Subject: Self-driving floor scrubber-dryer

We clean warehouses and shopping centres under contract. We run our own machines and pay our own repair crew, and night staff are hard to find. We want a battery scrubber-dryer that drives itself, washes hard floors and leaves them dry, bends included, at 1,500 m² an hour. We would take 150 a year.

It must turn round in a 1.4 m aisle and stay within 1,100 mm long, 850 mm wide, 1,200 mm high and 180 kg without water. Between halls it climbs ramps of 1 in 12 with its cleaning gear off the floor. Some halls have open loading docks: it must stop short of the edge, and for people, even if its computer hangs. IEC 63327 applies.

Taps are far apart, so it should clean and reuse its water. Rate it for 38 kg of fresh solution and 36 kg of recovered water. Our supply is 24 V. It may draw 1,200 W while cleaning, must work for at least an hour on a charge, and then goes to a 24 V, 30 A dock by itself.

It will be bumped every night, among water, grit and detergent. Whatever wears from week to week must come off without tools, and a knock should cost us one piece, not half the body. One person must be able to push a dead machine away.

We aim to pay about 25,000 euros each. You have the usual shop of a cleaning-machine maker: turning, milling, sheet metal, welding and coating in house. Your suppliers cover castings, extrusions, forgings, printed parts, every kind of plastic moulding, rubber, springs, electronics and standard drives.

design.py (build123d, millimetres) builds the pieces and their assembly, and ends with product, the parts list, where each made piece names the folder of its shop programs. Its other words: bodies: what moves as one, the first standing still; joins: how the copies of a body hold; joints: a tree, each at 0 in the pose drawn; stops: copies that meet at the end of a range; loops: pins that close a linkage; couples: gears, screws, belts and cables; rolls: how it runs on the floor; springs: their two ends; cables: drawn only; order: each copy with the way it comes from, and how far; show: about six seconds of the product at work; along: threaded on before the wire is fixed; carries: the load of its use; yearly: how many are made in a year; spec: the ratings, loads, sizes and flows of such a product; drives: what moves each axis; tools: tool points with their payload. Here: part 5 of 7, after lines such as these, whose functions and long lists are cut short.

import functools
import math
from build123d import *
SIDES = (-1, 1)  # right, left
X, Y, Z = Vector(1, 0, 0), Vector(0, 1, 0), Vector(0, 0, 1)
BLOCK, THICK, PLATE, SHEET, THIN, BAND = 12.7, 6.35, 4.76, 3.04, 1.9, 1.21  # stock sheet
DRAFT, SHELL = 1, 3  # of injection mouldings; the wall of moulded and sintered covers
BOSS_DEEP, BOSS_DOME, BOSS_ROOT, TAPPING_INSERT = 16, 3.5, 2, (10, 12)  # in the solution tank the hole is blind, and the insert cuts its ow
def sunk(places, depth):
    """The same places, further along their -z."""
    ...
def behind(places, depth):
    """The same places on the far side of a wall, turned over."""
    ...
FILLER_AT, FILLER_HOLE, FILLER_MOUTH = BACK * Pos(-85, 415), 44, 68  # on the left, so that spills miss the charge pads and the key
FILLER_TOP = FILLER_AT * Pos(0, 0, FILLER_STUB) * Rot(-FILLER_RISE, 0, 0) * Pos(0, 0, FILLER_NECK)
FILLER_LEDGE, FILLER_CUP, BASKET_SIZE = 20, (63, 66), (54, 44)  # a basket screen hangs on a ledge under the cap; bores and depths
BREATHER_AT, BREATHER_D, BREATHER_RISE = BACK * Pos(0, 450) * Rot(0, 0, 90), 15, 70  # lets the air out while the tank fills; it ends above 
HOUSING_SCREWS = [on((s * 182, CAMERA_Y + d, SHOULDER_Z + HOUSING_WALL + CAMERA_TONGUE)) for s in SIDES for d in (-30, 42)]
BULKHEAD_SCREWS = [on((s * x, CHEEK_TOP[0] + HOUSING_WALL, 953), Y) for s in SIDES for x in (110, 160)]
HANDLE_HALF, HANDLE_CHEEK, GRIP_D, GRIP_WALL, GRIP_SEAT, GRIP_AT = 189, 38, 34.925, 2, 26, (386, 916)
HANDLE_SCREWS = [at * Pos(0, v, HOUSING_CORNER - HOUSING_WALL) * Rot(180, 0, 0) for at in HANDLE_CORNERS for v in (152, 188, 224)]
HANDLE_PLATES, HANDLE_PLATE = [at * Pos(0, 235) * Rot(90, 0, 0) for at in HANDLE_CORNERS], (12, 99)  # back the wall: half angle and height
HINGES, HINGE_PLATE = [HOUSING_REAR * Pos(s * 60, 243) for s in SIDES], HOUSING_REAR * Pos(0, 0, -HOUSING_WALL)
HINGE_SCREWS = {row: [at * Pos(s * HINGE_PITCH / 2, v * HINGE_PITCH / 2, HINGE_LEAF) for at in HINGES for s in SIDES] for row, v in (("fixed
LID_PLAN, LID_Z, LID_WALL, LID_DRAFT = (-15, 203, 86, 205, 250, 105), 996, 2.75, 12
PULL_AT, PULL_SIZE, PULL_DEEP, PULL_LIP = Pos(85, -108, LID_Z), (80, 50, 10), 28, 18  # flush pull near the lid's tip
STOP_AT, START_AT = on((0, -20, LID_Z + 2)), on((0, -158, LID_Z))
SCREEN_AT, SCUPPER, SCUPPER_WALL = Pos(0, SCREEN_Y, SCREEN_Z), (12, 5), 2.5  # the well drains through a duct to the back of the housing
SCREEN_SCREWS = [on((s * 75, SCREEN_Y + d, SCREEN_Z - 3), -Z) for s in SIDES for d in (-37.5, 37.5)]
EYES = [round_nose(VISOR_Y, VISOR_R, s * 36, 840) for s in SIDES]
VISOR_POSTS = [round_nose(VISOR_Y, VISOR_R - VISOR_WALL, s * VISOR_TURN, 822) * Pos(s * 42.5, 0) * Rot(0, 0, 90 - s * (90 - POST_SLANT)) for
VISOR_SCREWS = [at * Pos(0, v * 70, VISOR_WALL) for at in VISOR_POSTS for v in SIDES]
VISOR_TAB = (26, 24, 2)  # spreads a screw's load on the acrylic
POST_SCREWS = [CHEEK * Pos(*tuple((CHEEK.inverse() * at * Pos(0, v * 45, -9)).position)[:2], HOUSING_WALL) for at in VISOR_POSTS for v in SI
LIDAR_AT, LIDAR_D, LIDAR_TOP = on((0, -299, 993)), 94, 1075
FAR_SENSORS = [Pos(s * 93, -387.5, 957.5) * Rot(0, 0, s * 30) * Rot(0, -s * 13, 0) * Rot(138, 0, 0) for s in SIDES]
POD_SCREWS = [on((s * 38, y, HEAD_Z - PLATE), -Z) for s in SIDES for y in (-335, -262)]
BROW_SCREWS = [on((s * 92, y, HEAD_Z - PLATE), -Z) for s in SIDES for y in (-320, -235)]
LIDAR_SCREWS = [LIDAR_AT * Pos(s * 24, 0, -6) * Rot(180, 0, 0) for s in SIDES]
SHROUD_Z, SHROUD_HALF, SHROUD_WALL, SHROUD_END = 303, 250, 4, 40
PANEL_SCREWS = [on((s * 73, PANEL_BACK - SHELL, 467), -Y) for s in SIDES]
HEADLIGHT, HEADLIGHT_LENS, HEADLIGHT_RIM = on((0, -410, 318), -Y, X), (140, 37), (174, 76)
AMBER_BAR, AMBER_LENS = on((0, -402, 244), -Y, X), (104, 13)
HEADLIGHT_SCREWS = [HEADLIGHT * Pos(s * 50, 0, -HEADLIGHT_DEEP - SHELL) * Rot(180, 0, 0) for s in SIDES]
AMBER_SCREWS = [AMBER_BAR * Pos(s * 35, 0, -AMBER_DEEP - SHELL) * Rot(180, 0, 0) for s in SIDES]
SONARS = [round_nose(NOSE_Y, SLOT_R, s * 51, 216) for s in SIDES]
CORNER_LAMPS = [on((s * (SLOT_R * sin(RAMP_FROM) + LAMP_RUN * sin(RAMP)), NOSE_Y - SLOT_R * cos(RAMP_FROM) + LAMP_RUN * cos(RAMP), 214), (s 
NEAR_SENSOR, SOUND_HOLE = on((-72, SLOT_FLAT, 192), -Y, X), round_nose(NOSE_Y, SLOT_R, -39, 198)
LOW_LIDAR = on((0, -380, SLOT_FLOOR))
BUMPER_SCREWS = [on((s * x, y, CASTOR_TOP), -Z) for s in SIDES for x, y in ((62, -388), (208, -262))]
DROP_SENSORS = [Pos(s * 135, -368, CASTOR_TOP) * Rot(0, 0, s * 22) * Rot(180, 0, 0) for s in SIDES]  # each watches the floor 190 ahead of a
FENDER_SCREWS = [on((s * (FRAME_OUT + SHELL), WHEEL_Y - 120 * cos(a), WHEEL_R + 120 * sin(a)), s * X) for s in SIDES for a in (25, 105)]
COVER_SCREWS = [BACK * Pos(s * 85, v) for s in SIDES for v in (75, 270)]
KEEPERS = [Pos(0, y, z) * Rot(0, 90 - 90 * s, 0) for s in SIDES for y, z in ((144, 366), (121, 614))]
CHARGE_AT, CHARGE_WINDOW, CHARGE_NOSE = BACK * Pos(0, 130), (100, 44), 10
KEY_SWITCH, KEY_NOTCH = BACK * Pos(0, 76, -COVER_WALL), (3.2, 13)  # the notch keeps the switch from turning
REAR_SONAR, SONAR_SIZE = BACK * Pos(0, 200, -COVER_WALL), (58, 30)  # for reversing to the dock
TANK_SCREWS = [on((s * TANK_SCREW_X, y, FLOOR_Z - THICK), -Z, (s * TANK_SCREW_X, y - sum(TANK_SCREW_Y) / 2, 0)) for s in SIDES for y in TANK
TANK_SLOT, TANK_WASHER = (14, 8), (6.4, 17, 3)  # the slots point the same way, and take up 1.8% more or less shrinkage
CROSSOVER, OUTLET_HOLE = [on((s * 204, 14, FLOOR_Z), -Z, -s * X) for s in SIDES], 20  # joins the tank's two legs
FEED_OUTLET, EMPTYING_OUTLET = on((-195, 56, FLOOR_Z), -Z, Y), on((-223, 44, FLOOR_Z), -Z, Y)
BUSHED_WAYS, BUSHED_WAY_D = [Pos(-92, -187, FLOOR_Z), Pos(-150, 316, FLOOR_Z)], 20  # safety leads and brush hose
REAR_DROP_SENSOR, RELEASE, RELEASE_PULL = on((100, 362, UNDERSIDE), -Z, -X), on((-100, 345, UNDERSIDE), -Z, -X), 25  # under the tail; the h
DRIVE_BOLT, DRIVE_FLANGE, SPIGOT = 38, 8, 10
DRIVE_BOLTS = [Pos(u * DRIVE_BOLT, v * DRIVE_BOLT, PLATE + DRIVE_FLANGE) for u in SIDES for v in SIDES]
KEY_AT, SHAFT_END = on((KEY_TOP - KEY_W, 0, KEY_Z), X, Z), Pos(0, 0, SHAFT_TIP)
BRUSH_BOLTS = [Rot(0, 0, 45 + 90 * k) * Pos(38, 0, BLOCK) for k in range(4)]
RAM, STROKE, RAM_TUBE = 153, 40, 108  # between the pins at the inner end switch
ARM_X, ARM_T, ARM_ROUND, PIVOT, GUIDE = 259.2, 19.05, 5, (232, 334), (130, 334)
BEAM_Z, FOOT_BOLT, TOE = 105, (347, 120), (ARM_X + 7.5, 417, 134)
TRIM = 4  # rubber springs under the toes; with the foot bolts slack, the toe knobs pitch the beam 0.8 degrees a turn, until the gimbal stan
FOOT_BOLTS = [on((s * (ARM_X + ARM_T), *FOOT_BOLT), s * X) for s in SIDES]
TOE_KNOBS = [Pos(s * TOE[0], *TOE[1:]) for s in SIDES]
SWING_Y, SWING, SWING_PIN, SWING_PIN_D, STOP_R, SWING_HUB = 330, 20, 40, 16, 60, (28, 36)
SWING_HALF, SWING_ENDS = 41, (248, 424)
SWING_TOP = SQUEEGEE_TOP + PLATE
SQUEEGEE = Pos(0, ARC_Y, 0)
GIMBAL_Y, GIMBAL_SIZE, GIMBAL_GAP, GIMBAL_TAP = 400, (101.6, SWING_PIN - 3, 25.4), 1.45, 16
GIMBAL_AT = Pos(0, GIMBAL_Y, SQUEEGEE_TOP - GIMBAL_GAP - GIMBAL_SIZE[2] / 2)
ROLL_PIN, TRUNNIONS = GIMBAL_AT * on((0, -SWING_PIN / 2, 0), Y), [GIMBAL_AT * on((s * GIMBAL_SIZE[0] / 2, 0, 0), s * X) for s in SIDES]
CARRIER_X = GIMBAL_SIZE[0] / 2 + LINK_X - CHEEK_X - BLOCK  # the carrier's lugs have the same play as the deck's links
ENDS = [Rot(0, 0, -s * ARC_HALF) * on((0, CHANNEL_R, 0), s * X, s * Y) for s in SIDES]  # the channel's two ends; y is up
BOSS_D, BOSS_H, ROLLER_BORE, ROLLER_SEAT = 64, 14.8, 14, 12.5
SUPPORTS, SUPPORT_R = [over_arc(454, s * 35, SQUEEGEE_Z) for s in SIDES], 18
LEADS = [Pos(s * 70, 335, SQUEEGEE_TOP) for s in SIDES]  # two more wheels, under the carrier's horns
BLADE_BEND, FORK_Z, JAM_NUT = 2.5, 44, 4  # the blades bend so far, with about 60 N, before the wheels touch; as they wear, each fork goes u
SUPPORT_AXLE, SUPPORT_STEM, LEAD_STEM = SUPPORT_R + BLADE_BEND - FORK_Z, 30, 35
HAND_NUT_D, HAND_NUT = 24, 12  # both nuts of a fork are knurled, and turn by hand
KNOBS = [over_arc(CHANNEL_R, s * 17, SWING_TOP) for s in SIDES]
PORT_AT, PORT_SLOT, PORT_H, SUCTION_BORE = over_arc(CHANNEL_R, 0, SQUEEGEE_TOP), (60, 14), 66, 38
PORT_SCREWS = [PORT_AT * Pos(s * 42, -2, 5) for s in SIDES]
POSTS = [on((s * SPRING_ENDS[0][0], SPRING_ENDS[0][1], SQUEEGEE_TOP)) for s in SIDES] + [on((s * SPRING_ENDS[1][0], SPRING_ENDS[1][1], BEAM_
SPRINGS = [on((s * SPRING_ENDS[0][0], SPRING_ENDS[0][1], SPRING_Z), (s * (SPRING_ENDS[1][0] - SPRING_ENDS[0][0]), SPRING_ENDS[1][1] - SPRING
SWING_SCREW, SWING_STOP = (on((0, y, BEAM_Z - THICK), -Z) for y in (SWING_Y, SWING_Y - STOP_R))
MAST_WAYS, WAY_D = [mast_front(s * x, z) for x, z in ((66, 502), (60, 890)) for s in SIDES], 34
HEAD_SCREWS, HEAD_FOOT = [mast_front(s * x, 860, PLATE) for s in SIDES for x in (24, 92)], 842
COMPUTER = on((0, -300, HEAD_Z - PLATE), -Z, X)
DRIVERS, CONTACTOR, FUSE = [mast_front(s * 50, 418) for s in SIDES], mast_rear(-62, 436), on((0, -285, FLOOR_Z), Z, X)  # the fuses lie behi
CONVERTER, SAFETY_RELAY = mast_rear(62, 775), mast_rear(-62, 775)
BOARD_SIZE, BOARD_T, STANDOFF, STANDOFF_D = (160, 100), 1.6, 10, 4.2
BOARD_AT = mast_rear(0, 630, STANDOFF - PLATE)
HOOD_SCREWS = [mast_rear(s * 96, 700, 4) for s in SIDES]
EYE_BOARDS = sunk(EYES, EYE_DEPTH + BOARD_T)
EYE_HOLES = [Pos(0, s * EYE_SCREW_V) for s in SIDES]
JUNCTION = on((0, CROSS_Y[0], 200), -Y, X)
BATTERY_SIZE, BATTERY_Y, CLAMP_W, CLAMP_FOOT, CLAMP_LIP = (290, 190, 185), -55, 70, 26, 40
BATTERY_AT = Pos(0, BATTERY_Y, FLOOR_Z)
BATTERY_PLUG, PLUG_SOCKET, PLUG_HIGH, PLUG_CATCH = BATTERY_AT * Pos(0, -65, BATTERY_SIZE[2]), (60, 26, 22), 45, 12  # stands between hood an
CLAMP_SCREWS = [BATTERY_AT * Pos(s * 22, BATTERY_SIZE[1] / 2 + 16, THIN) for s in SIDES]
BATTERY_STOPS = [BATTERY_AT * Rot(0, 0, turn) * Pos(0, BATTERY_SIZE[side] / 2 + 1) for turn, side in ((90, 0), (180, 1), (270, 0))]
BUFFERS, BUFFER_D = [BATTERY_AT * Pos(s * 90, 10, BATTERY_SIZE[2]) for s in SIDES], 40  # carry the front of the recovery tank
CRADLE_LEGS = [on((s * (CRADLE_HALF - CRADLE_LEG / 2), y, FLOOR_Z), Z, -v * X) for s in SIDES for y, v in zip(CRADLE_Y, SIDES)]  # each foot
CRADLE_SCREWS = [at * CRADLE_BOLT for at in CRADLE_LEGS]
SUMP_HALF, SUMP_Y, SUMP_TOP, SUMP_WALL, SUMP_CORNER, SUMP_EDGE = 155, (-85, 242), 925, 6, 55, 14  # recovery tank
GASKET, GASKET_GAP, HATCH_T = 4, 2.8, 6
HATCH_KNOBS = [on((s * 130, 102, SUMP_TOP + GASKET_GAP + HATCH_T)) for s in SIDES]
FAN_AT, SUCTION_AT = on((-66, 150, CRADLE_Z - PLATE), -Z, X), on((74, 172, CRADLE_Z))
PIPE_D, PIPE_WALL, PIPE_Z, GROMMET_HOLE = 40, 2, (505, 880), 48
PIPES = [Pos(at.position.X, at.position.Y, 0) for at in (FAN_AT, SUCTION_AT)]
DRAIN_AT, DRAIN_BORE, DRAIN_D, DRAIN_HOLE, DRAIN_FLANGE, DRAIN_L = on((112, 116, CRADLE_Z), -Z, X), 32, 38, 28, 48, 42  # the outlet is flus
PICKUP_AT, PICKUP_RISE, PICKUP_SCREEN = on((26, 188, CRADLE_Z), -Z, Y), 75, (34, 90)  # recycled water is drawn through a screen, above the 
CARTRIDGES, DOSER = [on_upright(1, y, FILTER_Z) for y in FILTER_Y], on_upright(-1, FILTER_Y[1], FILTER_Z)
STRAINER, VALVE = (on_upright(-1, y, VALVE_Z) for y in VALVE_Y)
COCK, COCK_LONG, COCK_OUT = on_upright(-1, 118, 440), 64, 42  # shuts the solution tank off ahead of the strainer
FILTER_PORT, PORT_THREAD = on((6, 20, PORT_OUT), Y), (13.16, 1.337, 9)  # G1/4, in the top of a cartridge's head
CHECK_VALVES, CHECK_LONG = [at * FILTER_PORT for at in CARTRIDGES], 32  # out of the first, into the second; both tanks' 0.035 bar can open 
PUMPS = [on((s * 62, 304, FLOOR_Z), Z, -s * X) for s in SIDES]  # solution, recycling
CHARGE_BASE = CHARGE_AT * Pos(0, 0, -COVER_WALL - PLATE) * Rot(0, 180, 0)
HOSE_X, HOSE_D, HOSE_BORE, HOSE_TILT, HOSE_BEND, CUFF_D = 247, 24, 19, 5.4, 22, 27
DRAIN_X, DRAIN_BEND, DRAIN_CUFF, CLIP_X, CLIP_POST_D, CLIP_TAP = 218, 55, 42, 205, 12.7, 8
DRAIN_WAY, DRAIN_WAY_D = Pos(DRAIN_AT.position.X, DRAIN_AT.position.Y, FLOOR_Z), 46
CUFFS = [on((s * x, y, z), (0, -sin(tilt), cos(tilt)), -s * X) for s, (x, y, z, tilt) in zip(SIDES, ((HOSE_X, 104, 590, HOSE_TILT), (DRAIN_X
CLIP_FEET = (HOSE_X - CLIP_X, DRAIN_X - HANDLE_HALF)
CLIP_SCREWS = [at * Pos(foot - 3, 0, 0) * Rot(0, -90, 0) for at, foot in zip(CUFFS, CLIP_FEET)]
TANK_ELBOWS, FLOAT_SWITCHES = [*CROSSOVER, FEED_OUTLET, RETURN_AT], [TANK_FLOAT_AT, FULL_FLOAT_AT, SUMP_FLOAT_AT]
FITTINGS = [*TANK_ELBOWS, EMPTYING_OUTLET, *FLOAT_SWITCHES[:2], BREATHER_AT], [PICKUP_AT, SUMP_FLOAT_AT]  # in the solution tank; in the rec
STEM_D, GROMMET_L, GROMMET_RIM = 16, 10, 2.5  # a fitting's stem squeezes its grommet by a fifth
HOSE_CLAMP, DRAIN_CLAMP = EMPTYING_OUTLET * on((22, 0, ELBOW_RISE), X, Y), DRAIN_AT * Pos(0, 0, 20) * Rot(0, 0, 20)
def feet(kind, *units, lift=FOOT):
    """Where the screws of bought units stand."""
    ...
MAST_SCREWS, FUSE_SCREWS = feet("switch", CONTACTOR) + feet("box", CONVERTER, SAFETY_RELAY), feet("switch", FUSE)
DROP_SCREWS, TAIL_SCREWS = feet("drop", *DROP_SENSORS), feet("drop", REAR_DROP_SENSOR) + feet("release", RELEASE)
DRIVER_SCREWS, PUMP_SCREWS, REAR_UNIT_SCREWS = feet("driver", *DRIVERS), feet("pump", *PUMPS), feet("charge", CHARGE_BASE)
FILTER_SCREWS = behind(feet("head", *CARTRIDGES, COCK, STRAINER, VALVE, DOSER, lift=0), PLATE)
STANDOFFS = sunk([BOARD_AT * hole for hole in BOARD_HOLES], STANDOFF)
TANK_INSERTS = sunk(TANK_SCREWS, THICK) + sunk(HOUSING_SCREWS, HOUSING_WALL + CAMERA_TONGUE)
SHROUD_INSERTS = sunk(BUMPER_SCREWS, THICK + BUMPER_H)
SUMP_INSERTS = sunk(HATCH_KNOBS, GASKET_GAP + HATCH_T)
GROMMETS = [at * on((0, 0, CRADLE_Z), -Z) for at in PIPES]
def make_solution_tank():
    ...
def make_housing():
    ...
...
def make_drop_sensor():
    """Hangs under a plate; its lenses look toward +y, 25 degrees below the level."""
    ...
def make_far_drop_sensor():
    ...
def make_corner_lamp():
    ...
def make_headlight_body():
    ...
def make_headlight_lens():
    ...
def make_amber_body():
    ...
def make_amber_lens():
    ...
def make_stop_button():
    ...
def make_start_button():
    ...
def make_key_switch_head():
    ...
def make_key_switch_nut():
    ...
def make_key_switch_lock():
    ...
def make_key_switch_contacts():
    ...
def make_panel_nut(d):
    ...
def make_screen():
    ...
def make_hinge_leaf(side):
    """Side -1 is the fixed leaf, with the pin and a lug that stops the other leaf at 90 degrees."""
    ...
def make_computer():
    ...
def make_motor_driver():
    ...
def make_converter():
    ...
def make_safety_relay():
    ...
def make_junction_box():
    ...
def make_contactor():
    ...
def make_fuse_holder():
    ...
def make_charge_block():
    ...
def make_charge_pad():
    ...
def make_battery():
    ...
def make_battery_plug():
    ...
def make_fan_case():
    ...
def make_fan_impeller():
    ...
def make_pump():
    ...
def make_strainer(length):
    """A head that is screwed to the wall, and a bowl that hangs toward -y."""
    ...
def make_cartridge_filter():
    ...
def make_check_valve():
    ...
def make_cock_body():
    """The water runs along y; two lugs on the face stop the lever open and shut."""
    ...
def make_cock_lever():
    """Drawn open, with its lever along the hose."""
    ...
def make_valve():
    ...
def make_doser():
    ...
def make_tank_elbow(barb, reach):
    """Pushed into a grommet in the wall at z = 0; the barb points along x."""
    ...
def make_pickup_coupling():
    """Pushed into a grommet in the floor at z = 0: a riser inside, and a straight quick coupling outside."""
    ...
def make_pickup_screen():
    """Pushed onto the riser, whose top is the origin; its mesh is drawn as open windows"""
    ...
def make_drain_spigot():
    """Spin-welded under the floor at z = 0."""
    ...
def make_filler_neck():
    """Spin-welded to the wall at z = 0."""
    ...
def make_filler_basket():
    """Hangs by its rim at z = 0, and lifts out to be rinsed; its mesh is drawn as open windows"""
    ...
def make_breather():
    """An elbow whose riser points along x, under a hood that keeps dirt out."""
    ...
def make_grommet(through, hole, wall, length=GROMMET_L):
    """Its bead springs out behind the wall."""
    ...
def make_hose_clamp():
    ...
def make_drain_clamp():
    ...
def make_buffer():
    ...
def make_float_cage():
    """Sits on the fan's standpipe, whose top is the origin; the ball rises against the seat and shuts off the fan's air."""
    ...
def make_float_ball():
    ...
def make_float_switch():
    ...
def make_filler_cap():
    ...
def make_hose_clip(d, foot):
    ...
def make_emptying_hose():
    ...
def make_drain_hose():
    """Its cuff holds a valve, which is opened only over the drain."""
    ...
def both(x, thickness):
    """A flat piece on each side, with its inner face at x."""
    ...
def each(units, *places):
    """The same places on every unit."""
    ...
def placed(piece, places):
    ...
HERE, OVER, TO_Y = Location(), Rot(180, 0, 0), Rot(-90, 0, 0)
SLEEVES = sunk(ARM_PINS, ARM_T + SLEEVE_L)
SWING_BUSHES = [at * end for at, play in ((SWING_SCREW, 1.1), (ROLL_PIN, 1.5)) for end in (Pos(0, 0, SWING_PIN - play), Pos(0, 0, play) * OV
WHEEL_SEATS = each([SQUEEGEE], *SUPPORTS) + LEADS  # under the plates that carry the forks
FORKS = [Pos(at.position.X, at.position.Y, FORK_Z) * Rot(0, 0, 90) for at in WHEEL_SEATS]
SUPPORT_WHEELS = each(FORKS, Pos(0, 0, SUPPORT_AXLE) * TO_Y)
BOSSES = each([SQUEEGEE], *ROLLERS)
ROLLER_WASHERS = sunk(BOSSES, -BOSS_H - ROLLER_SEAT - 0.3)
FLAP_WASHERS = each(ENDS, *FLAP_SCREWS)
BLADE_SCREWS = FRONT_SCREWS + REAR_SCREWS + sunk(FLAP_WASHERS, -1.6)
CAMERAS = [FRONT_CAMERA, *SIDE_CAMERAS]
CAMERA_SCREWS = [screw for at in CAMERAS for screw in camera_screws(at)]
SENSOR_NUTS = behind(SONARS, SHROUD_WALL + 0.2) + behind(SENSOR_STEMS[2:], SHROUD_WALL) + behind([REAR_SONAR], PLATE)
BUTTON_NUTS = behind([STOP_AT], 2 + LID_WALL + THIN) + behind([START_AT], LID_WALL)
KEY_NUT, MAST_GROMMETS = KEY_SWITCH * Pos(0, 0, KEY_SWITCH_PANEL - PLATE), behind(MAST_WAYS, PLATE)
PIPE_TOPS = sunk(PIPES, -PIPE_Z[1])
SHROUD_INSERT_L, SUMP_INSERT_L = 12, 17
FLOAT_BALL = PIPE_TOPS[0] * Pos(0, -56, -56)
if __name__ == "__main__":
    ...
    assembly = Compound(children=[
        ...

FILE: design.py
        *placed(make_nut(8, 2.4), behind(SLEEVES, 1.6)),  # Arm nut
        HERE * make_beam(),  # Beam-1
        *placed(make_beam_tab(), both(ARM_X - BLOCK, BLOCK)),  # Beam tab
        HERE * make_horn(),  # Horn-1
        *placed(make_hex_bolt(8, 30), FOOT_BOLTS),  # Foot bolt

        *placed(make_star_knob(40), TOE_KNOBS),  # Toe knob
        *placed(make_ring(6.5, 14, TRIM), sunk(TOE_KNOBS, TOE[2] - BEAM_Z)),  # Trim spring
        *placed(make_spring_post(), POSTS),  # Spring post
        *placed(make_centring_spring(), SPRINGS),  # Centring spring
        HERE * make_swing_plate(),  # Swing plate-1
        Pos(0, SWING_Y, SWING_TOP) * make_swing_hub(),  # Swing hub-1
        *placed(make_flanged_bush(SWING_PIN_D, 12), SWING_BUSHES),  # Swing bush
        *placed(make_shoulder_screw(SWING_PIN_D, SWING_PIN), [SWING_SCREW, SWING_STOP, ROLL_PIN]),  # Swing pin
        *placed(make_nut(12), behind([SWING_SCREW, SWING_STOP], THICK)),  # Swing nut
        Pos(ROLL_PIN.position) * make_roll_lug(),  # Roll lug-1
        GIMBAL_AT * make_gimbal_block(),  # Gimbal block-1
        HERE * make_carrier_plate(),  # Carrier plate-1
        *placed(make_carrier_lug(), each([GIMBAL_AT], *both(CARRIER_X, THICK))),  # Carrier lug
        SQUEEGEE * make_squeegee_plate(),  # Squeegee plate-1
        SQUEEGEE * make_front_wall(),  # Front wall-1
        SQUEEGEE * make_rear_wall(),  # Rear wall-1
        *placed(make_end_plate(), each([SQUEEGEE], *ENDS)),  # End plate
        *placed(make_end_flap(), each([SQUEEGEE], *ENDS)),  # End flap
        SQUEEGEE * make_front_blade(),  # Front blade-1
        SQUEEGEE * make_rear_blade(),  # Rear blade-1
        SQUEEGEE * make_front_band(),  # Front band-1
        SQUEEGEE * make_rear_band(),  # Rear band-1
        *placed(make_ring(6.4, 12, 1.6), each([SQUEEGEE], *FLAP_WASHERS)),  # Flap washer
        *placed(make_thumb_screw(9, 4), each([SQUEEGEE], *BLADE_SCREWS)),  # Band screw
        *placed(make_roller_boss(), BOSSES),  # Roller boss
        *placed(make_wall_roller(), sunk(BOSSES, -BOSS_H)),  # Wall roller
        *placed(make_ring(6.4, 18, 1.6), ROLLER_WASHERS),  # Roller washer
        *placed(make_button_screw(6, 35), sunk(ROLLER_WASHERS, -1.6)),  # Roller screw
        *placed(make_support_fork(SUPPORT_STEM), FORKS[:2]),  # Support fork
        *placed(make_small_wheel(SUPPORT_R, 14.6), SUPPORT_WHEELS[:2]),  # Support wheel
        *placed(make_support_fork(LEAD_STEM), FORKS[2:]),  # Lead fork
        *placed(make_small_wheel(SUPPORT_R, 14.6), SUPPORT_WHEELS[2:]),  # Lead wheel
        *placed(make_hand_nut(JAM_NUT), sunk(WHEEL_SEATS, JAM_NUT)),  # Jam nut
        *placed(make_hand_nut(HAND_NUT), sunk(WHEEL_SEATS[:2], -THICK) + sunk(LEADS, -PLATE)),  # Support nut
        SQUEEGEE * PORT_AT * make_suction_port(),  # Suction port-1
        *placed(make_cap_screw(5, 10), each([SQUEEGEE], *PORT_SCREWS)),  # Port screw
        *placed(make_star_knob(12), each([SQUEEGEE], *KNOBS)),  # Squeegee knob

        BATTERY_AT * make_battery(),  # Battery-1
        BATTERY_PLUG * make_battery_plug(),  # Battery plug-1
        *placed(make_battery_stop(), BATTERY_STOPS),  # Battery stop
        *placed(make_buffer(), BUFFERS),  # Tank buffer
        BATTERY_AT * make_battery_clamp(),  # Battery clamp-1
        BATTERY_AT * Pos(0, (BATTERY_SIZE[1] - CLAMP_LIP) / 2 - 2, BATTERY_SIZE[2] + GASKET_GAP - GASKET) * make_clamp_pad(),  # Clamp pad-1
        *placed(make_cap_screw(6, 8), CLAMP_SCREWS),  # Clamp screw
        *placed(make_motor_driver(), DRIVERS),  # Motor driver
        *placed(make_cap_screw(4, 8), DRIVER_SCREWS),  # Driver screw
        CONTACTOR * make_contactor(),  # Contactor-1
        FUSE * make_fuse_holder(),  # Fuse holder-1
        *placed(make_cap_screw(4, 10), FUSE_SCREWS),  # Fuse screw
        CONVERTER * make_converter(),  # Converter-1
        SAFETY_RELAY * make_safety_relay(),  # Safety relay-1
        *placed(make_cap_screw(4, 8), MAST_SCREWS),  # Mast unit screw
        *placed(make_ring(3, STANDOFF_D, STANDOFF), STANDOFFS),  # Standoff
        BOARD_AT * make_control_board(),  # Control board-1
        *placed(make_cap_screw(3, 6), sunk(STANDOFFS, -STANDOFF - BOARD_T)),  # Board screw
        HERE * make_cable_seal(),  # Cable seal-1
        HERE * make_electrics_hood(),  # Electrics hood-1
        *placed(make_cap_screw(4, 8), HOOD_SCREWS),  # Hood screw
        *placed(make_grommet(14, BUSHED_WAY_D, THICK), BUSHED_WAYS),  # Cable grommet
        DRAIN_WAY * make_grommet(DRAIN_D, DRAIN_WAY_D, THICK),  # Hose grommet-1
        *placed(make_grommet(WAY_D - 6, WAY_D, PLATE, 8), MAST_GROMMETS),  # Mast grommet
        KEY_SWITCH * make_key_switch_head(),  # Key switch head-1
        KEY_SWITCH * make_key_switch_lock(),  # Key switch lock-1
        KEY_NUT * make_key_switch_nut(),  # Key switch nut-1
        KEY_SWITCH * make_key_switch_contacts(),  # Key switch contacts-1
        JUNCTION * make_junction_box(),  # Junction box-1
        *placed(make_cap_screw(4, 8), feet("junction", JUNCTION)),  # Junction screw
        CHARGE_BASE * make_charge_block(),  # Charge block-1
        *placed(make_charge_pad(), [CHARGE_BASE * Pos(s * 26, 0, -CHARGE_NOSE) for s in SIDES]),  # Charge pad
        DOSER * make_doser(),  # Detergent doser-1
        *placed(make_cap_screw(4, 8), REAR_UNIT_SCREWS),  # Rear unit screw
        *placed(make_pump(), PUMPS),  # Pump
        *placed(make_cap_screw(4, 10), PUMP_SCREWS),  # Pump screw
        *placed(make_cartridge_filter(), CARTRIDGES),  # Cartridge filter
        *placed(make_check_valve(), CHECK_VALVES),  # Check valve
        COCK * make_cock_body(),  # Cock body-1
        COCK * make_cock_lever(),  # Cock lever-1
        STRAINER * make_strainer(70),  # Strainer-1
        VALVE * make_valve(),  # Solution valve-1
        *placed(make_button_screw(4, 10), FILTER_SCREWS),  # Filter screw

        HERE * make_recovery_tank(),  # Recovery tank-1
        *placed(make_flanged_insert(GASKET_GAP + SUMP_WALL, SUMP_INSERT_L, True), sunk(SUMP_INSERTS, -GASKET_GAP)),  # Recovery tank insert
        *placed(make_grommet(PIPE_D - 1, GROMMET_HOLE, SUMP_WALL, 24), GROMMETS),  # Pipe grommet
        *placed(make_standpipe(), PIPES),  # Standpipe
        PIPE_TOPS[0] * make_float_cage(),  # Float cage-1
        FLOAT_BALL * make_float_ball(),  # Float ball-1
        PIPE_TOPS[1] * make_debris_basket(),  # Debris basket-1
        DRAIN_AT * make_drain_spigot(),  # Drain spigot-1
        PICKUP_AT * make_pickup_coupling(),  # Pickup coupling-1
        PICKUP_AT * Pos(0, 0, -PICKUP_RISE) * OVER * make_pickup_screen(),  # Pickup screen-1
        Pos(0, 0, SUMP_TOP) * make_tank_gasket(),  # Tank gasket-1
        Pos(0, 0, SUMP_TOP + GASKET_GAP) * make_tank_cover(),  # Tank cover-1
        *placed(make_star_knob(20), HATCH_KNOBS),  # Cover knob
        HERE * make_cradle(),  # Cradle-1
        *placed(make_cradle_leg(), CRADLE_LEGS),  # Cradle leg
        *placed(make_cap_screw(6, 12), CRADLE_SCREWS),  # Cradle screw
        FAN_AT * make_fan_case(),  # Fan case-1
        FAN_AT * make_fan_impeller(),  # Fan impeller-1
        FAN_AT * OVER * make_fan_seal(),  # Fan seal-1
        *placed(make_cap_screw(4, 8), feet("fan", FAN_AT)),  # Fan screw
        HERE * make_solution_tank(),  # Solution tank-1
        *placed(make_tapping_insert(), TANK_INSERTS),  # Solution tank insert
        *placed(make_ring(*TANK_WASHER), TANK_SCREWS),  # Solution tank washer
        *placed(make_cap_screw(6, 20), sunk(TANK_SCREWS, -TANK_WASHER[2])),  # Solution tank screw
        *placed(make_grommet(STEM_D - 1, OUTLET_HOLE, SUMP_WALL), sum(FITTINGS, [])),  # Fitting grommet
        *placed(make_tank_elbow(10, 22), TANK_ELBOWS),  # Tank elbow
        EMPTYING_OUTLET * make_tank_elbow(HOSE_BORE + 0.6, 34),  # Hose elbow-1
        *placed(make_float_switch(), FLOAT_SWITCHES),  # Float switch
        FILLER_AT * make_filler_neck(),  # Filler neck-1
        FILLER_TOP * Pos(0, 0, -FILLER_LEDGE) * make_filler_basket(),  # Filler basket-1
        FILLER_TOP * make_filler_cap(),  # Filler cap-1
        BREATHER_AT * make_breather(),  # Breather-1
        CUFFS[0] * make_hose_clip(CUFF_D, CLIP_FEET[0]),  # Hose clip-1
        CUFFS[1] * make_hose_clip(DRAIN_CUFF, CLIP_FEET[1]),  # Drain clip-1
        CLIP_SCREWS[0] * make_button_screw(4, 8),  # Clip screw-1
        CLIP_SCREWS[1] * make_tapping_screw(4.2, 16),  # Drain clip screw-1
        HERE * make_emptying_hose(),  # Emptying hose-1
        HERE * make_drain_hose(),  # Drain hose-1
        HOSE_CLAMP * make_hose_clamp(),  # Hose clamp-1
        DRAIN_CLAMP * make_drain_clamp(),  # Drain clamp-1

        HERE * make_housing(),  # Housing-1
        *placed(make_ring(6.4, 12, 1.6), HOUSING_SCREWS),  # Housing washer
        *placed(make_cap_screw(6, 20), sunk(HOUSING_SCREWS, -1.6)),  # Housing screw
        HERE * make_side_insert_right(),  # Right side insert-1
        HERE * make_side_insert_left(),  # Left side insert-1
        *placed(make_insert_strap(), STRAPS),  # Insert strap
        *placed(make_tapping_screw(4.2, 16), STRAP_SCREWS),  # Strap screw
        HERE * make_handle_bracket_right(),  # Right handle bracket-1
        HERE * make_handle_bracket_left(),  # Left handle bracket-1
        Pos(0, *GRIP_AT) * make_grip(),  # Grip-1
        *placed(make_handle_plate(), HANDLE_PLATES),  # Handle plate
        *placed(make_tapping_screw(5.5, 25), sunk(HANDLE_SCREWS, -SHEET - 0.1)),  # Handle screw
        HERE * make_camera_bracket_right(),  # Right camera bracket-1
        HERE * make_camera_bracket_left(),  # Left camera bracket-1
        *placed(make_camera(), CAMERAS),  # Depth camera
        *placed(make_cap_screw(3, 6), CAMERA_SCREWS),  # Camera screw
        HERE * make_head_plate(),  # Head plate-1
        *placed(make_ring(5.3, 10, 1), HEAD_SCREWS),  # Head washer
        *placed(make_cap_screw(5, 12), sunk(HEAD_SCREWS, -1)),  # Head screw
        HERE * make_pod(),  # Pod-1
        *placed(make_far_drop_sensor(), FAR_SENSORS),  # Far drop sensor
        HERE * make_brow_right(),  # Right brow-1
        HERE * make_brow_left(),  # Left brow-1
        *placed(make_tapping_screw(4.2, 16), POD_SCREWS + BROW_SCREWS),  # Pod screw
        *placed(make_ring(4.3, 12, 1.6), BULKHEAD_SCREWS),  # Brow washer
        *placed(make_tapping_screw(4.2, 16), sunk(BULKHEAD_SCREWS, -1.6)),  # Brow screw
        LIDAR_AT * make_lidar_base(),  # Lidar base-1
        LIDAR_AT * make_lidar_window(),  # Lidar window-1
        LIDAR_AT * make_lidar_cap(),  # Lidar cap-1
        *placed(make_cap_screw(4, 12), LIDAR_SCREWS),  # Lidar screw
        COMPUTER * make_computer(),  # Computer-1
        *placed(make_cap_screw(4, 8), feet("computer", COMPUTER)),  # Computer screw
        *placed(make_visor_post(), VISOR_POSTS),  # Visor post
        *placed(make_tapping_screw(4.2, 16), POST_SCREWS),  # Post screw
        HERE * make_visor(),  # Visor-1
        *placed(make_visor_tab(), VISOR_SCREWS),  # Visor tab
        *placed(make_tapping_screw(4.2, 16), sunk(VISOR_SCREWS, -VISOR_TAB[2])),  # Visor screw
        *placed(make_eye_lens(), EYES),  # Eye lens
        *placed(make_eye_board(), EYE_BOARDS),  # Eye board
        *placed(make_tapping_screw(2.9, 9.5), behind(each(EYE_BOARDS, *EYE_HOLES), 0)),  # Eye screw
        HERE * make_lid(),  # Lid-1
        PULL_AT * make_lid_pull(),  # Lid pull-1
        HERE * make_console(),  # Console-1
        Pos(0, STOP_AT.position.Y, LID_Z - LID_WALL) * make_lid_brace(),  # Lid brace-1
        SCREEN_AT * make_screen_gasket(),  # Screen gasket-1
        SCREEN_AT * make_screen(),  # Touch screen-1
        *placed(make_cap_screw(4, 8), SCREEN_SCREWS),  # Screen screw
        STOP_AT * make_stop_button(),  # Stop button-1
        BUTTON_NUTS[0] * make_panel_nut(22),  # Stop button nut-1
        START_AT * make_start_button(),  # Start button-1
        BUTTON_NUTS[1] * make_panel_nut(19),  # Start button nut-1
        *placed(make_hinge_leaf(-1), HINGES),  # Fixed hinge leaf
        *placed(make_hinge_leaf(1), HINGES),  # Moving hinge leaf
        *placed(make_button_screw(6, 20), HINGE_SCREWS["fixed"]),  # Hinge screw
        HINGE_PLATE * make_hinge_plate(),  # Hinge plate-1
        *placed(make_tapping_screw(5.5, 19), HINGE_SCREWS["moving"]),  # Console screw

        HERE * make_shroud(),  # Shroud-1
        *placed(make_flanged_insert(SHROUD_WALL, SHROUD_INSERT_L, False), SHROUD_INSERTS),  # Shroud insert
        HERE * make_service_cover(),  # Service cover-1
        *placed(make_sonar(), [*SONARS, REAR_SONAR]),  # Sonar
        *placed(make_corner_lamp(), CORNER_LAMPS),  # Corner lamp
        NEAR_SENSOR * make_near_sensor(),  # Proximity sensor-1
        LOW_LIDAR * make_low_lidar_base(),  # Low lidar base-1
        LOW_LIDAR * make_low_lidar_window(),  # Low lidar window-1
        *placed(make_nut(12, thin=True), SENSOR_NUTS),  # Sensor nut
        *placed(make_drop_sensor(), [*DROP_SENSORS, REAR_DROP_SENSOR]),  # Drop sensor
        *placed(make_cap_screw(4, 10), DROP_SCREWS + TAIL_SCREWS),  # Underside screw
        HERE * make_bumper(),  # Bumper-1
        *placed(make_button_screw(6, 45), BUMPER_SCREWS),  # Bumper screw
        HERE * make_bump_edge(),  # Bump edge-1
        HERE * make_front_panel(),  # Front panel-1
        *placed(make_ring(6.4, 12, 1.6), PANEL_SCREWS),  # Panel washer
        *placed(make_cap_screw(6, 12), sunk(PANEL_SCREWS, -1.6)),  # Panel screw

        HEADLIGHT * make_headlight_body(),  # Headlight body-1
        HEADLIGHT * make_headlight_lens(),  # Headlight lens-1
        AMBER_BAR * make_amber_body(),  # Amber lamp body-1
        AMBER_BAR * make_amber_lens(),  # Amber lamp lens-1
        *placed(make_cap_screw(4, 10), HEADLIGHT_SCREWS + AMBER_SCREWS),  # Lamp screw
        HERE * make_fender_right(),  # Right fender-1
        HERE * make_fender_left(),  # Left fender-1
        *placed(make_button_screw(5, 8), FENDER_SCREWS),  # Fender screw
        HERE * make_rear_cover(),  # Rear cover-1
        *placed(make_cover_cleat(), KEEPERS),  # Cover cleat
        *placed(make_thumb_screw(8), COVER_SCREWS),  # Rear cover screw
    ])


# ---------------------------------------------------------------- the product
GREY, DARK, BLACK, ORANGE = "#88828e", "#332e35", "#141316", "#e2701c"
PITCH = {3: 0.5, 4: 0.7, 5: 0.8, 6: 1, 8: 1.25, 10: 1.5, 12: 1.75, 19: 1, 22: 1.5}


def made(material, finish, *names, **more):
    return {name: {"folder": name.lower().replace(" ", "_"), "material": material, "finish": finish, **more} for name in names}


def standard(size, *names, **more):
    return {name: {"bought": size, **more} for name in names}


def unit(sold_as, *parts):
    """A bought unit, from its parts: (name, material, finish, grams) and any threads."""
    return {name: {"bought": sold_as, "material": material, "finish": finish, "grams": grams, **({"threads": threads[0]} if threads else {})} for name, material, finish, grams, *threads in parts}


def thread(d, places, start, end, male=False, pitch=None):
    """Threads from one depth to another under each place."""
    return [{"male": male, "d": d, "pitch": pitch or PITCH[d], "from": list(a.position), "to": list(b.position)} for a, b in zip(sunk(places, start), sunk(places, end))]


def stud(d, start, end, pitch=None):
    return thread(d, [HERE], start, end, True, pitch)


def within(at, places):
    return [at.inverse() * place for place in places]


HEAD_THREADS, SENSOR_STEM = thread(4, behind(feet("head", HERE, lift=0), 0), 0, 10), stud(12, 0, 14, pitch=1)
PIECES = {
    **made("mild steel S235", "black paint", "Chassis plate", "Side plate", "Rim", "Front cross plate", "Rear cross plate", "Actuator lug", "Right pivot bracket", "Left pivot bracket", "Castor plate", "Guard",
           "Panel post", "Side upright", "Rear upright", "Mast", "Head plate", "Cradle", "Cradle leg", "Battery clamp", "Insert strap", "Deck plate", "Deck tower", "Link", "Link tube", "Crank", "Hanger plate", "Hanger cheek",
           "Beam", "Beam tab", "Horn", "Swing plate", "Swing hub", "Roll lug", "Carrier plate", "Carrier lug", "Spring post", "Battery stop", "Hinge plate", "Edge rail", "Clip post", "Cover keeper", "Handle plate"),
    **made("steel C45", "zinc steel", "Axle"),
    **made("aluminium 6061-T6", "aluminium", "Axle housing", "Brush hub", "Gimbal block"),
    **made("aluminium 6061-T6", f"{DARK} paint", "Right lift arm", "Left lift arm", "Grip"),
    **made("aluminium 5052-H32", "aluminium", "Lid brace"),
    **made("stainless steel 304", f"{DARK} paint", "Squeegee plate", "Front wall", "Rear wall", "End plate", "Front band", "Rear band"),
    **made("stainless steel 304", "stainless steel", "Centring spring"),
    **made("acetal (POM)", f"{DARK} plastic", "Roller boss"),
    **made("rubber NR", f"{ORANGE} rubber", "Front blade", "Rear blade", "End flap"),
    **made("foam", "black foam", "Tank gasket", "Clamp pad", "Cable seal", "Screen gasket"),
    **made("rubber EPDM", "black rubber", "Fan seal"),
    **made("HDPE", f"{GREY} plastic", "Solution tank", "Recovery tank"),
    **made("HDPE", f"{DARK} plastic", "Housing", "Shroud", "Bumper", "Right fender", "Left fender"),
    **made("ABS", f"{DARK} plastic", "Lid", "Front panel"),
    **made("ABS", f"{GREY} plastic", "Rear cover"),
    **made("acrylic", "#050506 plastic", "Visor", "Visor tab"),
    **made("acrylic", "clear", "Tank cover"),
    **made("PVC", "grey plastic", "Standpipe"),
    **made("PA12", f"{DARK} paint", "Service cover", "Right brow", "Left brow", "Pod", "Right handle bracket", "Left handle bracket", "Console", "Lid pull"),
    **made("PA12", f"{GREY} paint", "Right side insert", "Left side insert"),
    **made("PA12", f"{ORANGE} paint", "Right camera bracket", "Left camera bracket"),
    **made("PA12", "dark grey plastic", "Suction port", "Debris basket", "Visor post", "Electrics hood", "Cover cleat"),
    **made("resin", "white plastic", "Eye lens"),
    **made("FR4", "green", "Control board", "Eye board"),

    **unit("brushless motor 24 V 250 W 3000 rpm, on a planetary gearbox 30:1, with 2 N m spring brake, hand release lever and two-output safety encoder",
           ("Traction gearbox", "steel", "black paint", 1500, thread(6, DRIVE_BOLTS, PLATE + DRIVE_FLANGE, PLATE + DRIVE_FLANGE + 13)),
           ("Traction output", "steel", "bright steel", 560, thread(6, [SHAFT_END], 0, 16)), ("Traction stator", "steel and copper", "black paint", 1250),
           ("Traction rotor", "steel", "bright steel", 480), ("Traction brake", "steel", "zinc steel", 450), ("Traction encoder", "pa6", "black plastic", 50)),
    **unit("latching pull handle for two Bowden cables, stroke 25, with a 24 V 1 A switch", ("Release guide", "pa6", "black plastic", 60), ("Release handle", "pa6 and steel", "black plastic", 45)),
    **unit("brushless motor 24 V 150 W 3000 rpm, on a planetary gearbox 11:1",
           ("Brush gearbox", "steel", "black paint", 1350, thread(6, BRUSH_BOLTS, BLOCK, BLOCK + 14)), ("Brush output", "steel", "bright steel", 560, thread(6, [SHAFT_END], 0, 16)),
           ("Brush stator", "steel and copper", "black paint", 1200), ("Brush rotor", "steel", "bright steel", 410)),
    **unit("electric linear actuator 24 V 2 A, 750 N, 15 mm/s, stroke 40, self-locking, with end switches",
           ("Actuator case", "aluminium and zinc", "aluminium", 620), ("Actuator rod", "stainless steel", "chrome", 150)),
    **unit("solid rubber drive wheel 250 x 70, 5 holes on 66", ("Tyre", "rubber", "#232124 rubber", 2700), ("Wheel rim", "steel", "black paint", 1300)),
    **unit("domed hole plug for a 20 mm bore, EPDM", ("Hub cap", "rubber", "black rubber", 10)),
    **unit("heavy-duty swivel castor 56 x 24, stem M10 x 20, 150 kg", ("Castor head", "zinc steel", "zinc steel", 50, stud(10, 0, -20)), ("Castor fork", "zinc steel", "zinc steel", 85),
           ("Castor wheel", "pa6", "#232124 plastic", 55)),
    **unit("fixed castor 36 x 15, stem M8 x 30, 20 kg", ("Support fork", "stainless steel", "stainless steel", 42, stud(8, 0, -SUPPORT_STEM)), ("Support wheel", "pa6", "grey plastic", 13)),
    **unit("fixed castor 36 x 15, stem M8 x 35, 20 kg", ("Lead fork", "stainless steel", "stainless steel", 44, stud(8, 0, -LEAD_STEM)), ("Lead wheel", "pa6", "grey plastic", 13)),
    **unit("wall roller 80 x 19, bore 14", ("Wall roller", "pa6", f"{DARK} plastic", 100)),
    **unit("disc scrubbing brush 226 mm, with steel keeper ring", ("Brush", "pp", "black plastic", 800), ("Keeper ring", "steel", "zinc steel", 47)),
    **unit("rotary shaft seal 30 x 47 x 7, type A, nbr", ("Axle seal", "rubber", "black rubber", 15.8)),
    **unit("shaft circlip DIN 471 25 x 1.2, groove 23.9 x 1.3", ("Circlip", "spring steel", "blackened spring steel", 1.8)),
    **unit("parallel key DIN6885 A 5 x 5 x 22, steel C45", ("Key", "steel C45", "bright steel", 4.1)),
    **unit("flanged plain bush 10 x 12 x 7, flange 18, plastic", ("Link bush", "filled pa6 with solid lubricant", "dark grey plastic", 0.6)),
    **unit("flanged plain bush 12 x 14 x 9, flange 20, plastic", ("Pivot bush", "filled pa6 with solid lubricant", "dark grey plastic", 0.8)),
    **unit("flanged plain bush 16 x 18 x 12, flange 24, plastic", ("Swing bush", "filled pa6 with solid lubricant", "dark grey plastic", 1.2)),
    **unit("shoulder screw 10 x 10, M8, ISO 7379, stainless", ("Link pin", "stainless steel", "stainless steel", 20.4, stud(8, 2.8, 13))),
    **unit("shoulder screw 6 x 20, M5, ISO 7379, stainless", ("Actuator pin", "stainless steel", "stainless steel", 8.2, stud(5, 0, 9.5))),
    **unit("shoulder screw 16 x 40, M12, ISO 7379, stainless", ("Swing pin", "stainless steel", "stainless steel", 108, stud(12, 4, 18))),
    **unit("knurled drive pin 8 x 16 with a tapered nose, stainless", ("Drive pin", "stainless steel", "stainless steel", 5.6)),
    **unit("thin knurled nut M8, 24 x 4, stainless", ("Jam nut", "stainless steel", "stainless steel", 12, thread(8, [HERE], 0, -JAM_NUT))),
    **unit("knurled nut M8, 24 x 12, stainless", ("Support nut", "stainless steel", "stainless steel", 36, thread(8, [HERE], 0, -HAND_NUT))),
    **unit("spacer sleeve 8.2 x 12 x 12, stainless", ("Arm sleeve", "stainless steel", "stainless steel", 5.7)),
    **unit("hollow rubber spring 14 x 6.5, 5.5 free, NR", ("Trim spring", "rubber", "black rubber", 0.6)),
    **unit("large or penny washer ISO7093 M8, 24 x 2, zinc steel", ("Arm washer", "zinc steel", "zinc steel", 6.2)),
    **unit("large or penny washer ISO7093 M6, 18 x 1.6, zinc steel", ("Roller washer", "zinc steel", "zinc steel", 2.8)),
    **unit("heavy washer DIN 7349 M4, 12 x 1.6, zinc steel", ("Brow washer", "zinc steel", "zinc steel", 1.2)),
    **unit("heavy washer DIN 7349 M6, 17 x 3, zinc steel", ("Shaft washer", "zinc steel", "zinc steel", 4.6)),
    **unit("heavy washer DIN 7349 M6, 17 x 3, stainless", ("Solution tank washer", "stainless steel", "stainless steel", 4.6)),
    **unit("star knob 32, M6x40 stud, DIN 6336", ("Toe knob", "pa6, glass-filled", "black plastic", 20, stud(6, 0, 40))),
    **unit("star knob 32, M6x20 stud, DIN 6336", ("Cover knob", "pa6, glass-filled", "black plastic", 16, stud(6, 0, 20))),
    **unit("star knob 32, M6x12 stud, DIN 6336", ("Squeegee knob", "pa6, glass-filled", "black plastic", 15, stud(6, 0, 12))),
    **unit("knurled shoulder thumb screw M5, shoulder 6 x 4, stainless", ("Band screw", "stainless steel", "stainless steel", 7.4, stud(5, 4, 9))),
    **unit("knurled thumb screw M5 x 8, stainless", ("Rear cover screw", "stainless steel", "stainless steel", 7, stud(5, 0, 8))),
    **unit("self-tapping threaded insert M6, M10 x 1.5 outside, 12 long, brass",
           ("Solution tank insert", "brass", "brass", 4.5, thread(6, [HERE], 0, TAPPING_INSERT[1]) + stud(TAPPING_INSERT[0], 0, TAPPING_INSERT[1], pitch=-PITCH[10]))),
    **unit("closed-end flanged knurled insert M6, flange 18, stainless", ("Recovery tank insert", "stainless steel", "stainless steel", 7.4, thread(6, [HERE], 0, SUMP_INSERT_L - 1.5))),
    **unit("flanged knurled insert M6, flange 18, brass", ("Shroud insert", "brass", "brass", 6.1, thread(6, [HERE], 0, SHROUD_INSERT_L))),
    **unit("torque hinge 60 x 60, 3 N m, with a stop at 90 degrees", ("Fixed hinge leaf", "zinc die-cast", "black paint", 125), ("Moving hinge leaf", "zinc die-cast", "black paint", 83)),

    **unit("lithium iron phosphate battery 24 V 70 Ah, IP65, with carrying handle, sunk socket, protection circuit, thermistor and an input for its on-off switch", ("Battery", "abs", "black plastic", 16000)),
    **unit("keyed latching battery plug 24 V 100 A, for two 16 mm2 leads, with two pilot contacts", ("Battery plug", "pa6", "red plastic", 110)),
    **unit("three-channel brushless motor driver 24 V, 3 x 30 A, CAN, with brake outputs and safe torque off", ("Motor driver", "aluminium", "aluminium", 520)),
    **unit("sealed dc contactor 24 V 100 A, with booted studs, mirror contact and precharge circuit", ("Contactor", "pa6", "black plastic", 230)),
    **unit("covered fuse holder with 80 A main fuse, 40 A charging fuse and 10 A control fuse", ("Fuse holder", "pa6", "black plastic", 140)),
    **unit("dc converter 24 V to 12 V 8 A", ("Converter", "aluminium", "aluminium", 280)),
    **unit("configurable two-channel safety relay 24 V, with twelve safe inputs, one of them for an 8k2 edge, two encoder inputs for safe speed and direction, and contactor feedback", ("Safety relay", "pa6", "yellow plastic", 200)),
    **unit("sensor junction box 24 V and 12 V, sixteen M8 sockets, with beeper", ("Junction box", "pa6", "grey plastic", 220)),
    **unit("fanless computer 12 V 35 W, with inertial sensor and radio", ("Computer", "aluminium", "black paint", 750)),
    **unit("docking charge contacts 24 V 30 A, dead until docked", ("Charge block", "pa6", "black plastic", 150), ("Charge pad", "copper", "copper", 13)),
    **unit("3D lidar 94 mm, 16 lines, 12 V 9 W, Ethernet", ("Lidar base", "aluminium", "chrome", 380, thread(4, within(LIDAR_AT, LIDAR_SCREWS), 6, 15)),
           ("Lidar window", "pc", "#1b1762 plastic", 340), ("Lidar cap", "aluminium", "aluminium", 110)),
    **unit("2D lidar 38 mm, 12 V 1 W, with switching outputs for two near fields", ("Low lidar base", "aluminium", "aluminium", 30, SENSOR_STEM), ("Low lidar window", "pc", "#1b1762 plastic", 20)),
    **unit("depth camera 88 x 24, USB 5 V 2 W", ("Depth camera", "aluminium", f"{BLACK} paint", 72, thread(3, camera_screws(HERE), 3, 8))),
    **unit("twin ultrasonic sensor 24 V 0.5 W", ("Sonar", "abs", f"{BLACK} plastic", 22, SENSOR_STEM)),
    **unit("infrared proximity sensor 24 V 0.2 W", ("Proximity sensor", "pc", f"{BLACK} plastic", 12, SENSOR_STEM)),
    **unit("time-of-flight drop sensor 24 V 0.5 W, range 1 m, with switching output", ("Drop sensor", "pc", f"{BLACK} plastic", 18)),
    **unit("multi-zone time-of-flight drop sensor 24 V 1 W, range 2 m, field 60 degrees, with chained switching outputs", ("Far drop sensor", "pc", f"{BLACK} plastic", 16)),
    **unit("pressure-sensitive bump edge 19 x 16, 24 V, 8k2, on adhesive tape", ("Bump edge", "rubber", f"{ORANGE} rubber", 170)),
    **unit("LED marker lamp 26 mm, white, 24 V 0.5 W", ("Corner lamp", "pc", "white plastic", 10, SENSOR_STEM)),
    **unit("LED work lamp 174 x 76, 24 V 6 W", ("Headlight body", "aluminium", f"{BLACK} paint", 320, thread(4, within(HEADLIGHT, HEADLIGHT_SCREWS), SHELL, 12)), ("Headlight lens", "pc", "white plastic", 60)),
    **unit("LED warning lamp 108 x 17, amber, 24 V 2 W", ("Amber lamp body", "aluminium", f"{BLACK} paint", 40, thread(4, within(AMBER_BAR, AMBER_SCREWS), SHELL, 11)), ("Amber lamp lens", "pc", "#ffb765 plastic", 14)),
    **unit("panel touch screen 8 inch, 12 V 5 W, front and flange sealed to IP65", ("Touch screen", "glass", f"{BLACK} plastic", 420, thread(4, within(SCREEN_AT, SCREEN_SCREWS), 3, 9.5))),
    **unit("emergency stop button 22 mm, 34 mm head, twist release, 2 NC", ("Stop button", "pa6", "#d2501e plastic", 48, stud(22, 0, 13)),
           ("Stop button nut", "pa6", "grey plastic", 3, thread(22, [HERE], 0, -4))),
    **unit("panel key switch 22 mm, 2 positions, maintained, 1 NO", ("Key switch head", "pa6", "black plastic", 12, stud(22, 2, 16)), ("Key switch lock", "zinc alloy", "chrome", 24),
           ("Key switch nut", "pa6", "grey plastic", 2.5, thread(22, [HERE], 2, 6.87)), ("Key switch contacts", "pa6", "grey plastic", 20)),
    **unit("panel push button 19 mm, momentary, high head, 2 NO, 5 A", ("Start button", "stainless steel 304", "stainless steel", 30, stud(19, 0, 13)),
           ("Start button nut", "nickel brass", "nickel", 5, thread(19, [HERE], 0, -4))),
    **unit("bypass vacuum motor with fan and ducted discharge, brushless, 24 V 300 W, 18000 rpm, 12 kPa", ("Fan case", "pa6 and steel", "black plastic", 1700), ("Fan impeller", "aluminium", "aluminium", 260)),
    **unit("diaphragm pump 24 V 30 W, 2 L/min, with a 3 bar bypass valve", ("Pump", "pa6 and steel", "black plastic", 620)),
    **unit("detergent doser with screw-on 0.5 L bottle, 24 V 5 W", ("Detergent doser", "hdpe", "black plastic", 330, HEAD_THREADS)),
    **unit("slim cartridge water filter, for cartridges 45 x 122", ("Cartridge filter", "pp", "black plastic", 380, HEAD_THREADS + thread(PORT_THREAD[0], [FILTER_PORT], 0, PORT_THREAD[2] + 3, pitch=PORT_THREAD[1]))),
    **unit("spring check valve G1/4 to barb 10, opens at 0.15 bar, with a reversible core", ("Check valve", "pp", "black plastic", 9, stud(PORT_THREAD[0], 0, PORT_THREAD[2], PORT_THREAD[1]))),
    **unit("quarter-turn ball cock for 10 mm hose, wall mounting", ("Cock body", "pp", "black plastic", 60, HEAD_THREADS), ("Cock lever", "pp", "black plastic", 8)),
    **unit("bowl strainer, 100 mesh", ("Strainer", "pp", "black plastic", 190, HEAD_THREADS)),
    **unit("solenoid water valve 24 V 6 W, normally closed", ("Solution valve", "pa6", "black plastic", 210, HEAD_THREADS)),
    **unit("push-in tank elbow, stem 16, barb 10", ("Tank elbow", "pp", "black plastic", 8)),
    **unit("push-in tank elbow, stem 16, barb for 19 mm hose", ("Hose elbow", "pp", "black plastic", 10)),
    **unit("push-in tank quick coupling, stem 16, with a 75 mm riser", ("Pickup coupling", "pp", "black plastic", 14)),
    **unit("push-on suction screen 34 x 90, 100 mesh", ("Pickup screen", "pp", "black plastic", 14)),
    **unit("spin-weld tank outlet for 32 mm hose", ("Drain spigot", "hdpe", "black plastic", 13)),
    **unit("spin-weld filler neck 44, with a 68 mm cup", ("Filler neck", "hdpe", "black plastic", 85)),
    **unit("basket screen 54 x 44 for a 68 mm filler, 20 mesh", ("Filler basket", "pp", "black plastic", 11)),
    **unit("push-in tank breather, stem 16, bore 12, with a hooded 70 mm riser", ("Breather", "pp", "black plastic", 14)),
    **unit("hose tee M10, barbs 8, with a 1.5 mm jet", ("Nozzle tee", "nickel brass", "nickel", 32, stud(10, 0, 12))),
    **unit("hose elbow M10, barb 8, with a 1.5 mm jet", ("Nozzle elbow", "nickel brass", "nickel", 29, stud(10, 0, 12))),
    **unit("pipe-to-tank grommet 40 x 48, EPDM", ("Pipe grommet", "rubber", "black rubber", 18)),
    **unit("tank grommet 15 x 20, EPDM", ("Fitting grommet", "rubber", "black rubber", 2.3)),
    **unit("cable grommet 28 x 34, EPDM", ("Mast grommet", "rubber", "black rubber", 4.5)),
    **unit("self-adhesive rubber buffer 40 x 15", ("Tank buffer", "rubber", "black rubber", 20)),
    **unit("cable grommet 14 x 20, EPDM", ("Cable grommet", "rubber", "black rubber", 3)),
    **unit("hose grommet 38 x 46, EPDM", ("Hose grommet", "rubber", "black rubber", 9)),
    **unit("float shut-off with a socket for 40 mm pipe", ("Float cage", "pvc", "black plastic", 76), ("Float ball", "pp", "white plastic", 8)),
    **unit("side-mounting float switch with barbed stem 16, 24 V 0.5 A", ("Float switch", "pp", "white plastic", 14)),
    **unit("vented beaded cap for a 68 mm filler, EPDM", ("Filler cap", "rubber", "black rubber", 50)),
    **unit("stepless ear clamp 22.6, stainless", ("Hose clamp", "stainless steel", "stainless steel", 3.5)),
    **unit("pipe clip 27", ("Hose clip", "pa6", "black plastic", 4)),
    **unit("pipe clip 42", ("Drain clip", "pa6", "black plastic", 6)),
    **unit("worm-drive hose clamp 32 to 50, stainless", ("Drain clamp", "stainless steel", "stainless steel", 16)),
    **unit("ribbed solution drain hose 19 x 24, with plugged cuff", ("Emptying hose", "rubber", f"{BLACK} rubber", 70)),
    **unit("ribbed drain hose 32 x 38, 1.2 m, with a valve in its cuff", ("Drain hose", "rubber", f"{BLACK} rubber", 350)),

    **standard("BEARING 6005", "Bearing inner ring", "Bearing outer ring"),
    **standard("ISO4762 M3x6", "Board screw", "Camera screw"),
    **standard("ISO4762 M4x8", "Driver screw", "Mast unit screw", "Rear unit screw", "Fan screw", "Computer screw", "Junction screw", "Screen screw", "Hood screw"),
    **standard("ISO4762 M4x10", "Lamp screw", "Pump screw", "Fuse screw", "Underside screw"),
    **standard("ISO4762 M4x12", "Lidar screw"),
    **standard("ISO4762 M5x12", "Head screw"),
    **standard("ISO4762 M5x10", "Port screw", finish="stainless steel"),
    **standard("ISO4762 M6x8", "Clamp screw"),
    **standard("ISO4762 M6x12", "Cradle screw"),
    **standard("ISO4762 M6x12", "Panel screw", finish="blackened steel"),
    **standard("ISO4762 M6x14", "Hanger screw"),
    **standard("ISO4762 M6x16", "Shaft screw"),
    **standard("ISO4762 M6x20", "Housing screw", "Solution tank screw"),
    **standard("ISO4762 M6x25", "Drive screw"),
    **standard("ISO7380 M4x8", "Clip screw"),
    **standard("ISO7380 M4x10", "Filter screw"),
    **standard("ISO7380 M5x8", "Fender screw"),
    **standard("ISO7380 M6x20", "Hinge screw"),
    **standard("ISO7380 M6x25", "Brush motor screw", finish="stainless steel"),
    **standard("ISO7380 M6x35", "Roller screw", finish="stainless steel"),
    **standard("ISO7380 M6x45", "Bumper screw"),
    **standard("ISO7380 M8x45", "Arm screw"),
    **standard("ISO4017 M8x12", "Wheel bolt"),
    **standard("ISO4017 M8x30", "Foot bolt"),
    **standard("TAPPING 2.9x9.5", "Eye screw"),
    **standard("TAPPING 4.2x16", "Visor screw", finish="blackened steel"),
    **standard("TAPPING 4.2x16", "Pod screw", "Brow screw", "Post screw", "Strap screw", "Drain clip screw"),
    **standard("TAPPING 5.5x19", "Console screw"),
    **standard("TAPPING 5.5x25", "Handle screw"),
    **standard("ISO4032 M12", "Swing nut"),
    **standard("ISO4035 M12x1", "Sensor nut"),
    **standard("ISO7040 M5", "Actuator nut"),
    **standard("ISO7040 M8", "Arm nut"),
    **standard("ISO7040 M10", "Castor nut"),
    **standard("ISO7089 M6", "Housing washer", "Panel washer", finish="blackened steel"),
    **standard("ISO7089 M6", "Flap washer", finish="stainless steel"),
    **standard("ISO7089 M5", "Head washer"),
    **standard("ISO7089 M8", "Sleeve washer"),
    **standard("MAGNET 12x4", "Magnet"),
    **standard("STANDOFF M3x10", "Standoff"),
}
PIECES["Circlip"]["flexible"] = True


def copies(name, *numbers):
    return [f"{name}-{k}" for k in numbers]


def first(name, count, start=1):
    return copies(name, *range(start, start + count))


def numbered(k, *names):
    """The same copy of several pieces."""
    return [f"{name}-{k}" for name in names]


def twos(*names):
    return numbered(1, *names) + numbered(2, *names)


def joined(how, piece, *others):
    return [[piece, other, how] for other in others]


def hinge(name, base, place, axis=Z, **more):
    """A body that turns on another, about an axis of a place; the joint takes the body's name."""
    return {"name": name, "type": "hinge", "on": base, "moves": name, "at": list(place.position), "axis": list((place * Pos(axis)).position - place.position), **more}


def ram_travel(ram, pivot, angle):
    """How far an actuator runs out while its lever turns."""
    lever = Pos(0, *pivot) * Rot(angle, 0, 0) * Pos(0, -pivot[0], -pivot[1])
    return round(((lever * ram * Pos(0, 0, RAM)).position - ram.position).length - RAM, 2)


def lever_angle(ram, pivot, pin, out):
    """The angle at a lever's pivot between the actuator's foot and its rod's pin, with the rod so far out."""
    foot, lever = math.dist(pivot, tuple(ram.position)[1:]), math.dist(pivot, tuple(pin)[1:])
    return math.degrees(math.acos((foot ** 2 + lever ** 2 - (RAM + out) ** 2) / (2 * foot * lever)))


def tilt_limit(plate, block, reach):
    """How far the gimbal turns until an edge, so far from its axis, meets a face; both are given by their heights over the axis."""
    return round(abs(math.degrees(math.atan2(reach, plate) - math.acos(block / math.hypot(plate, reach)))), 2)


HANDS = ((1, "right"), (2, "left"))
BLOCK_TOP = GIMBAL_SIZE[2] / 2
ROLL, PITCH_PLAY = tilt_limit(BLOCK_TOP + GIMBAL_GAP, BLOCK_TOP, SWING_HALF), tilt_limit(BLOCK_TOP, BLOCK_TOP + GIMBAL_GAP, GIMBAL_SIZE[1] / 2)
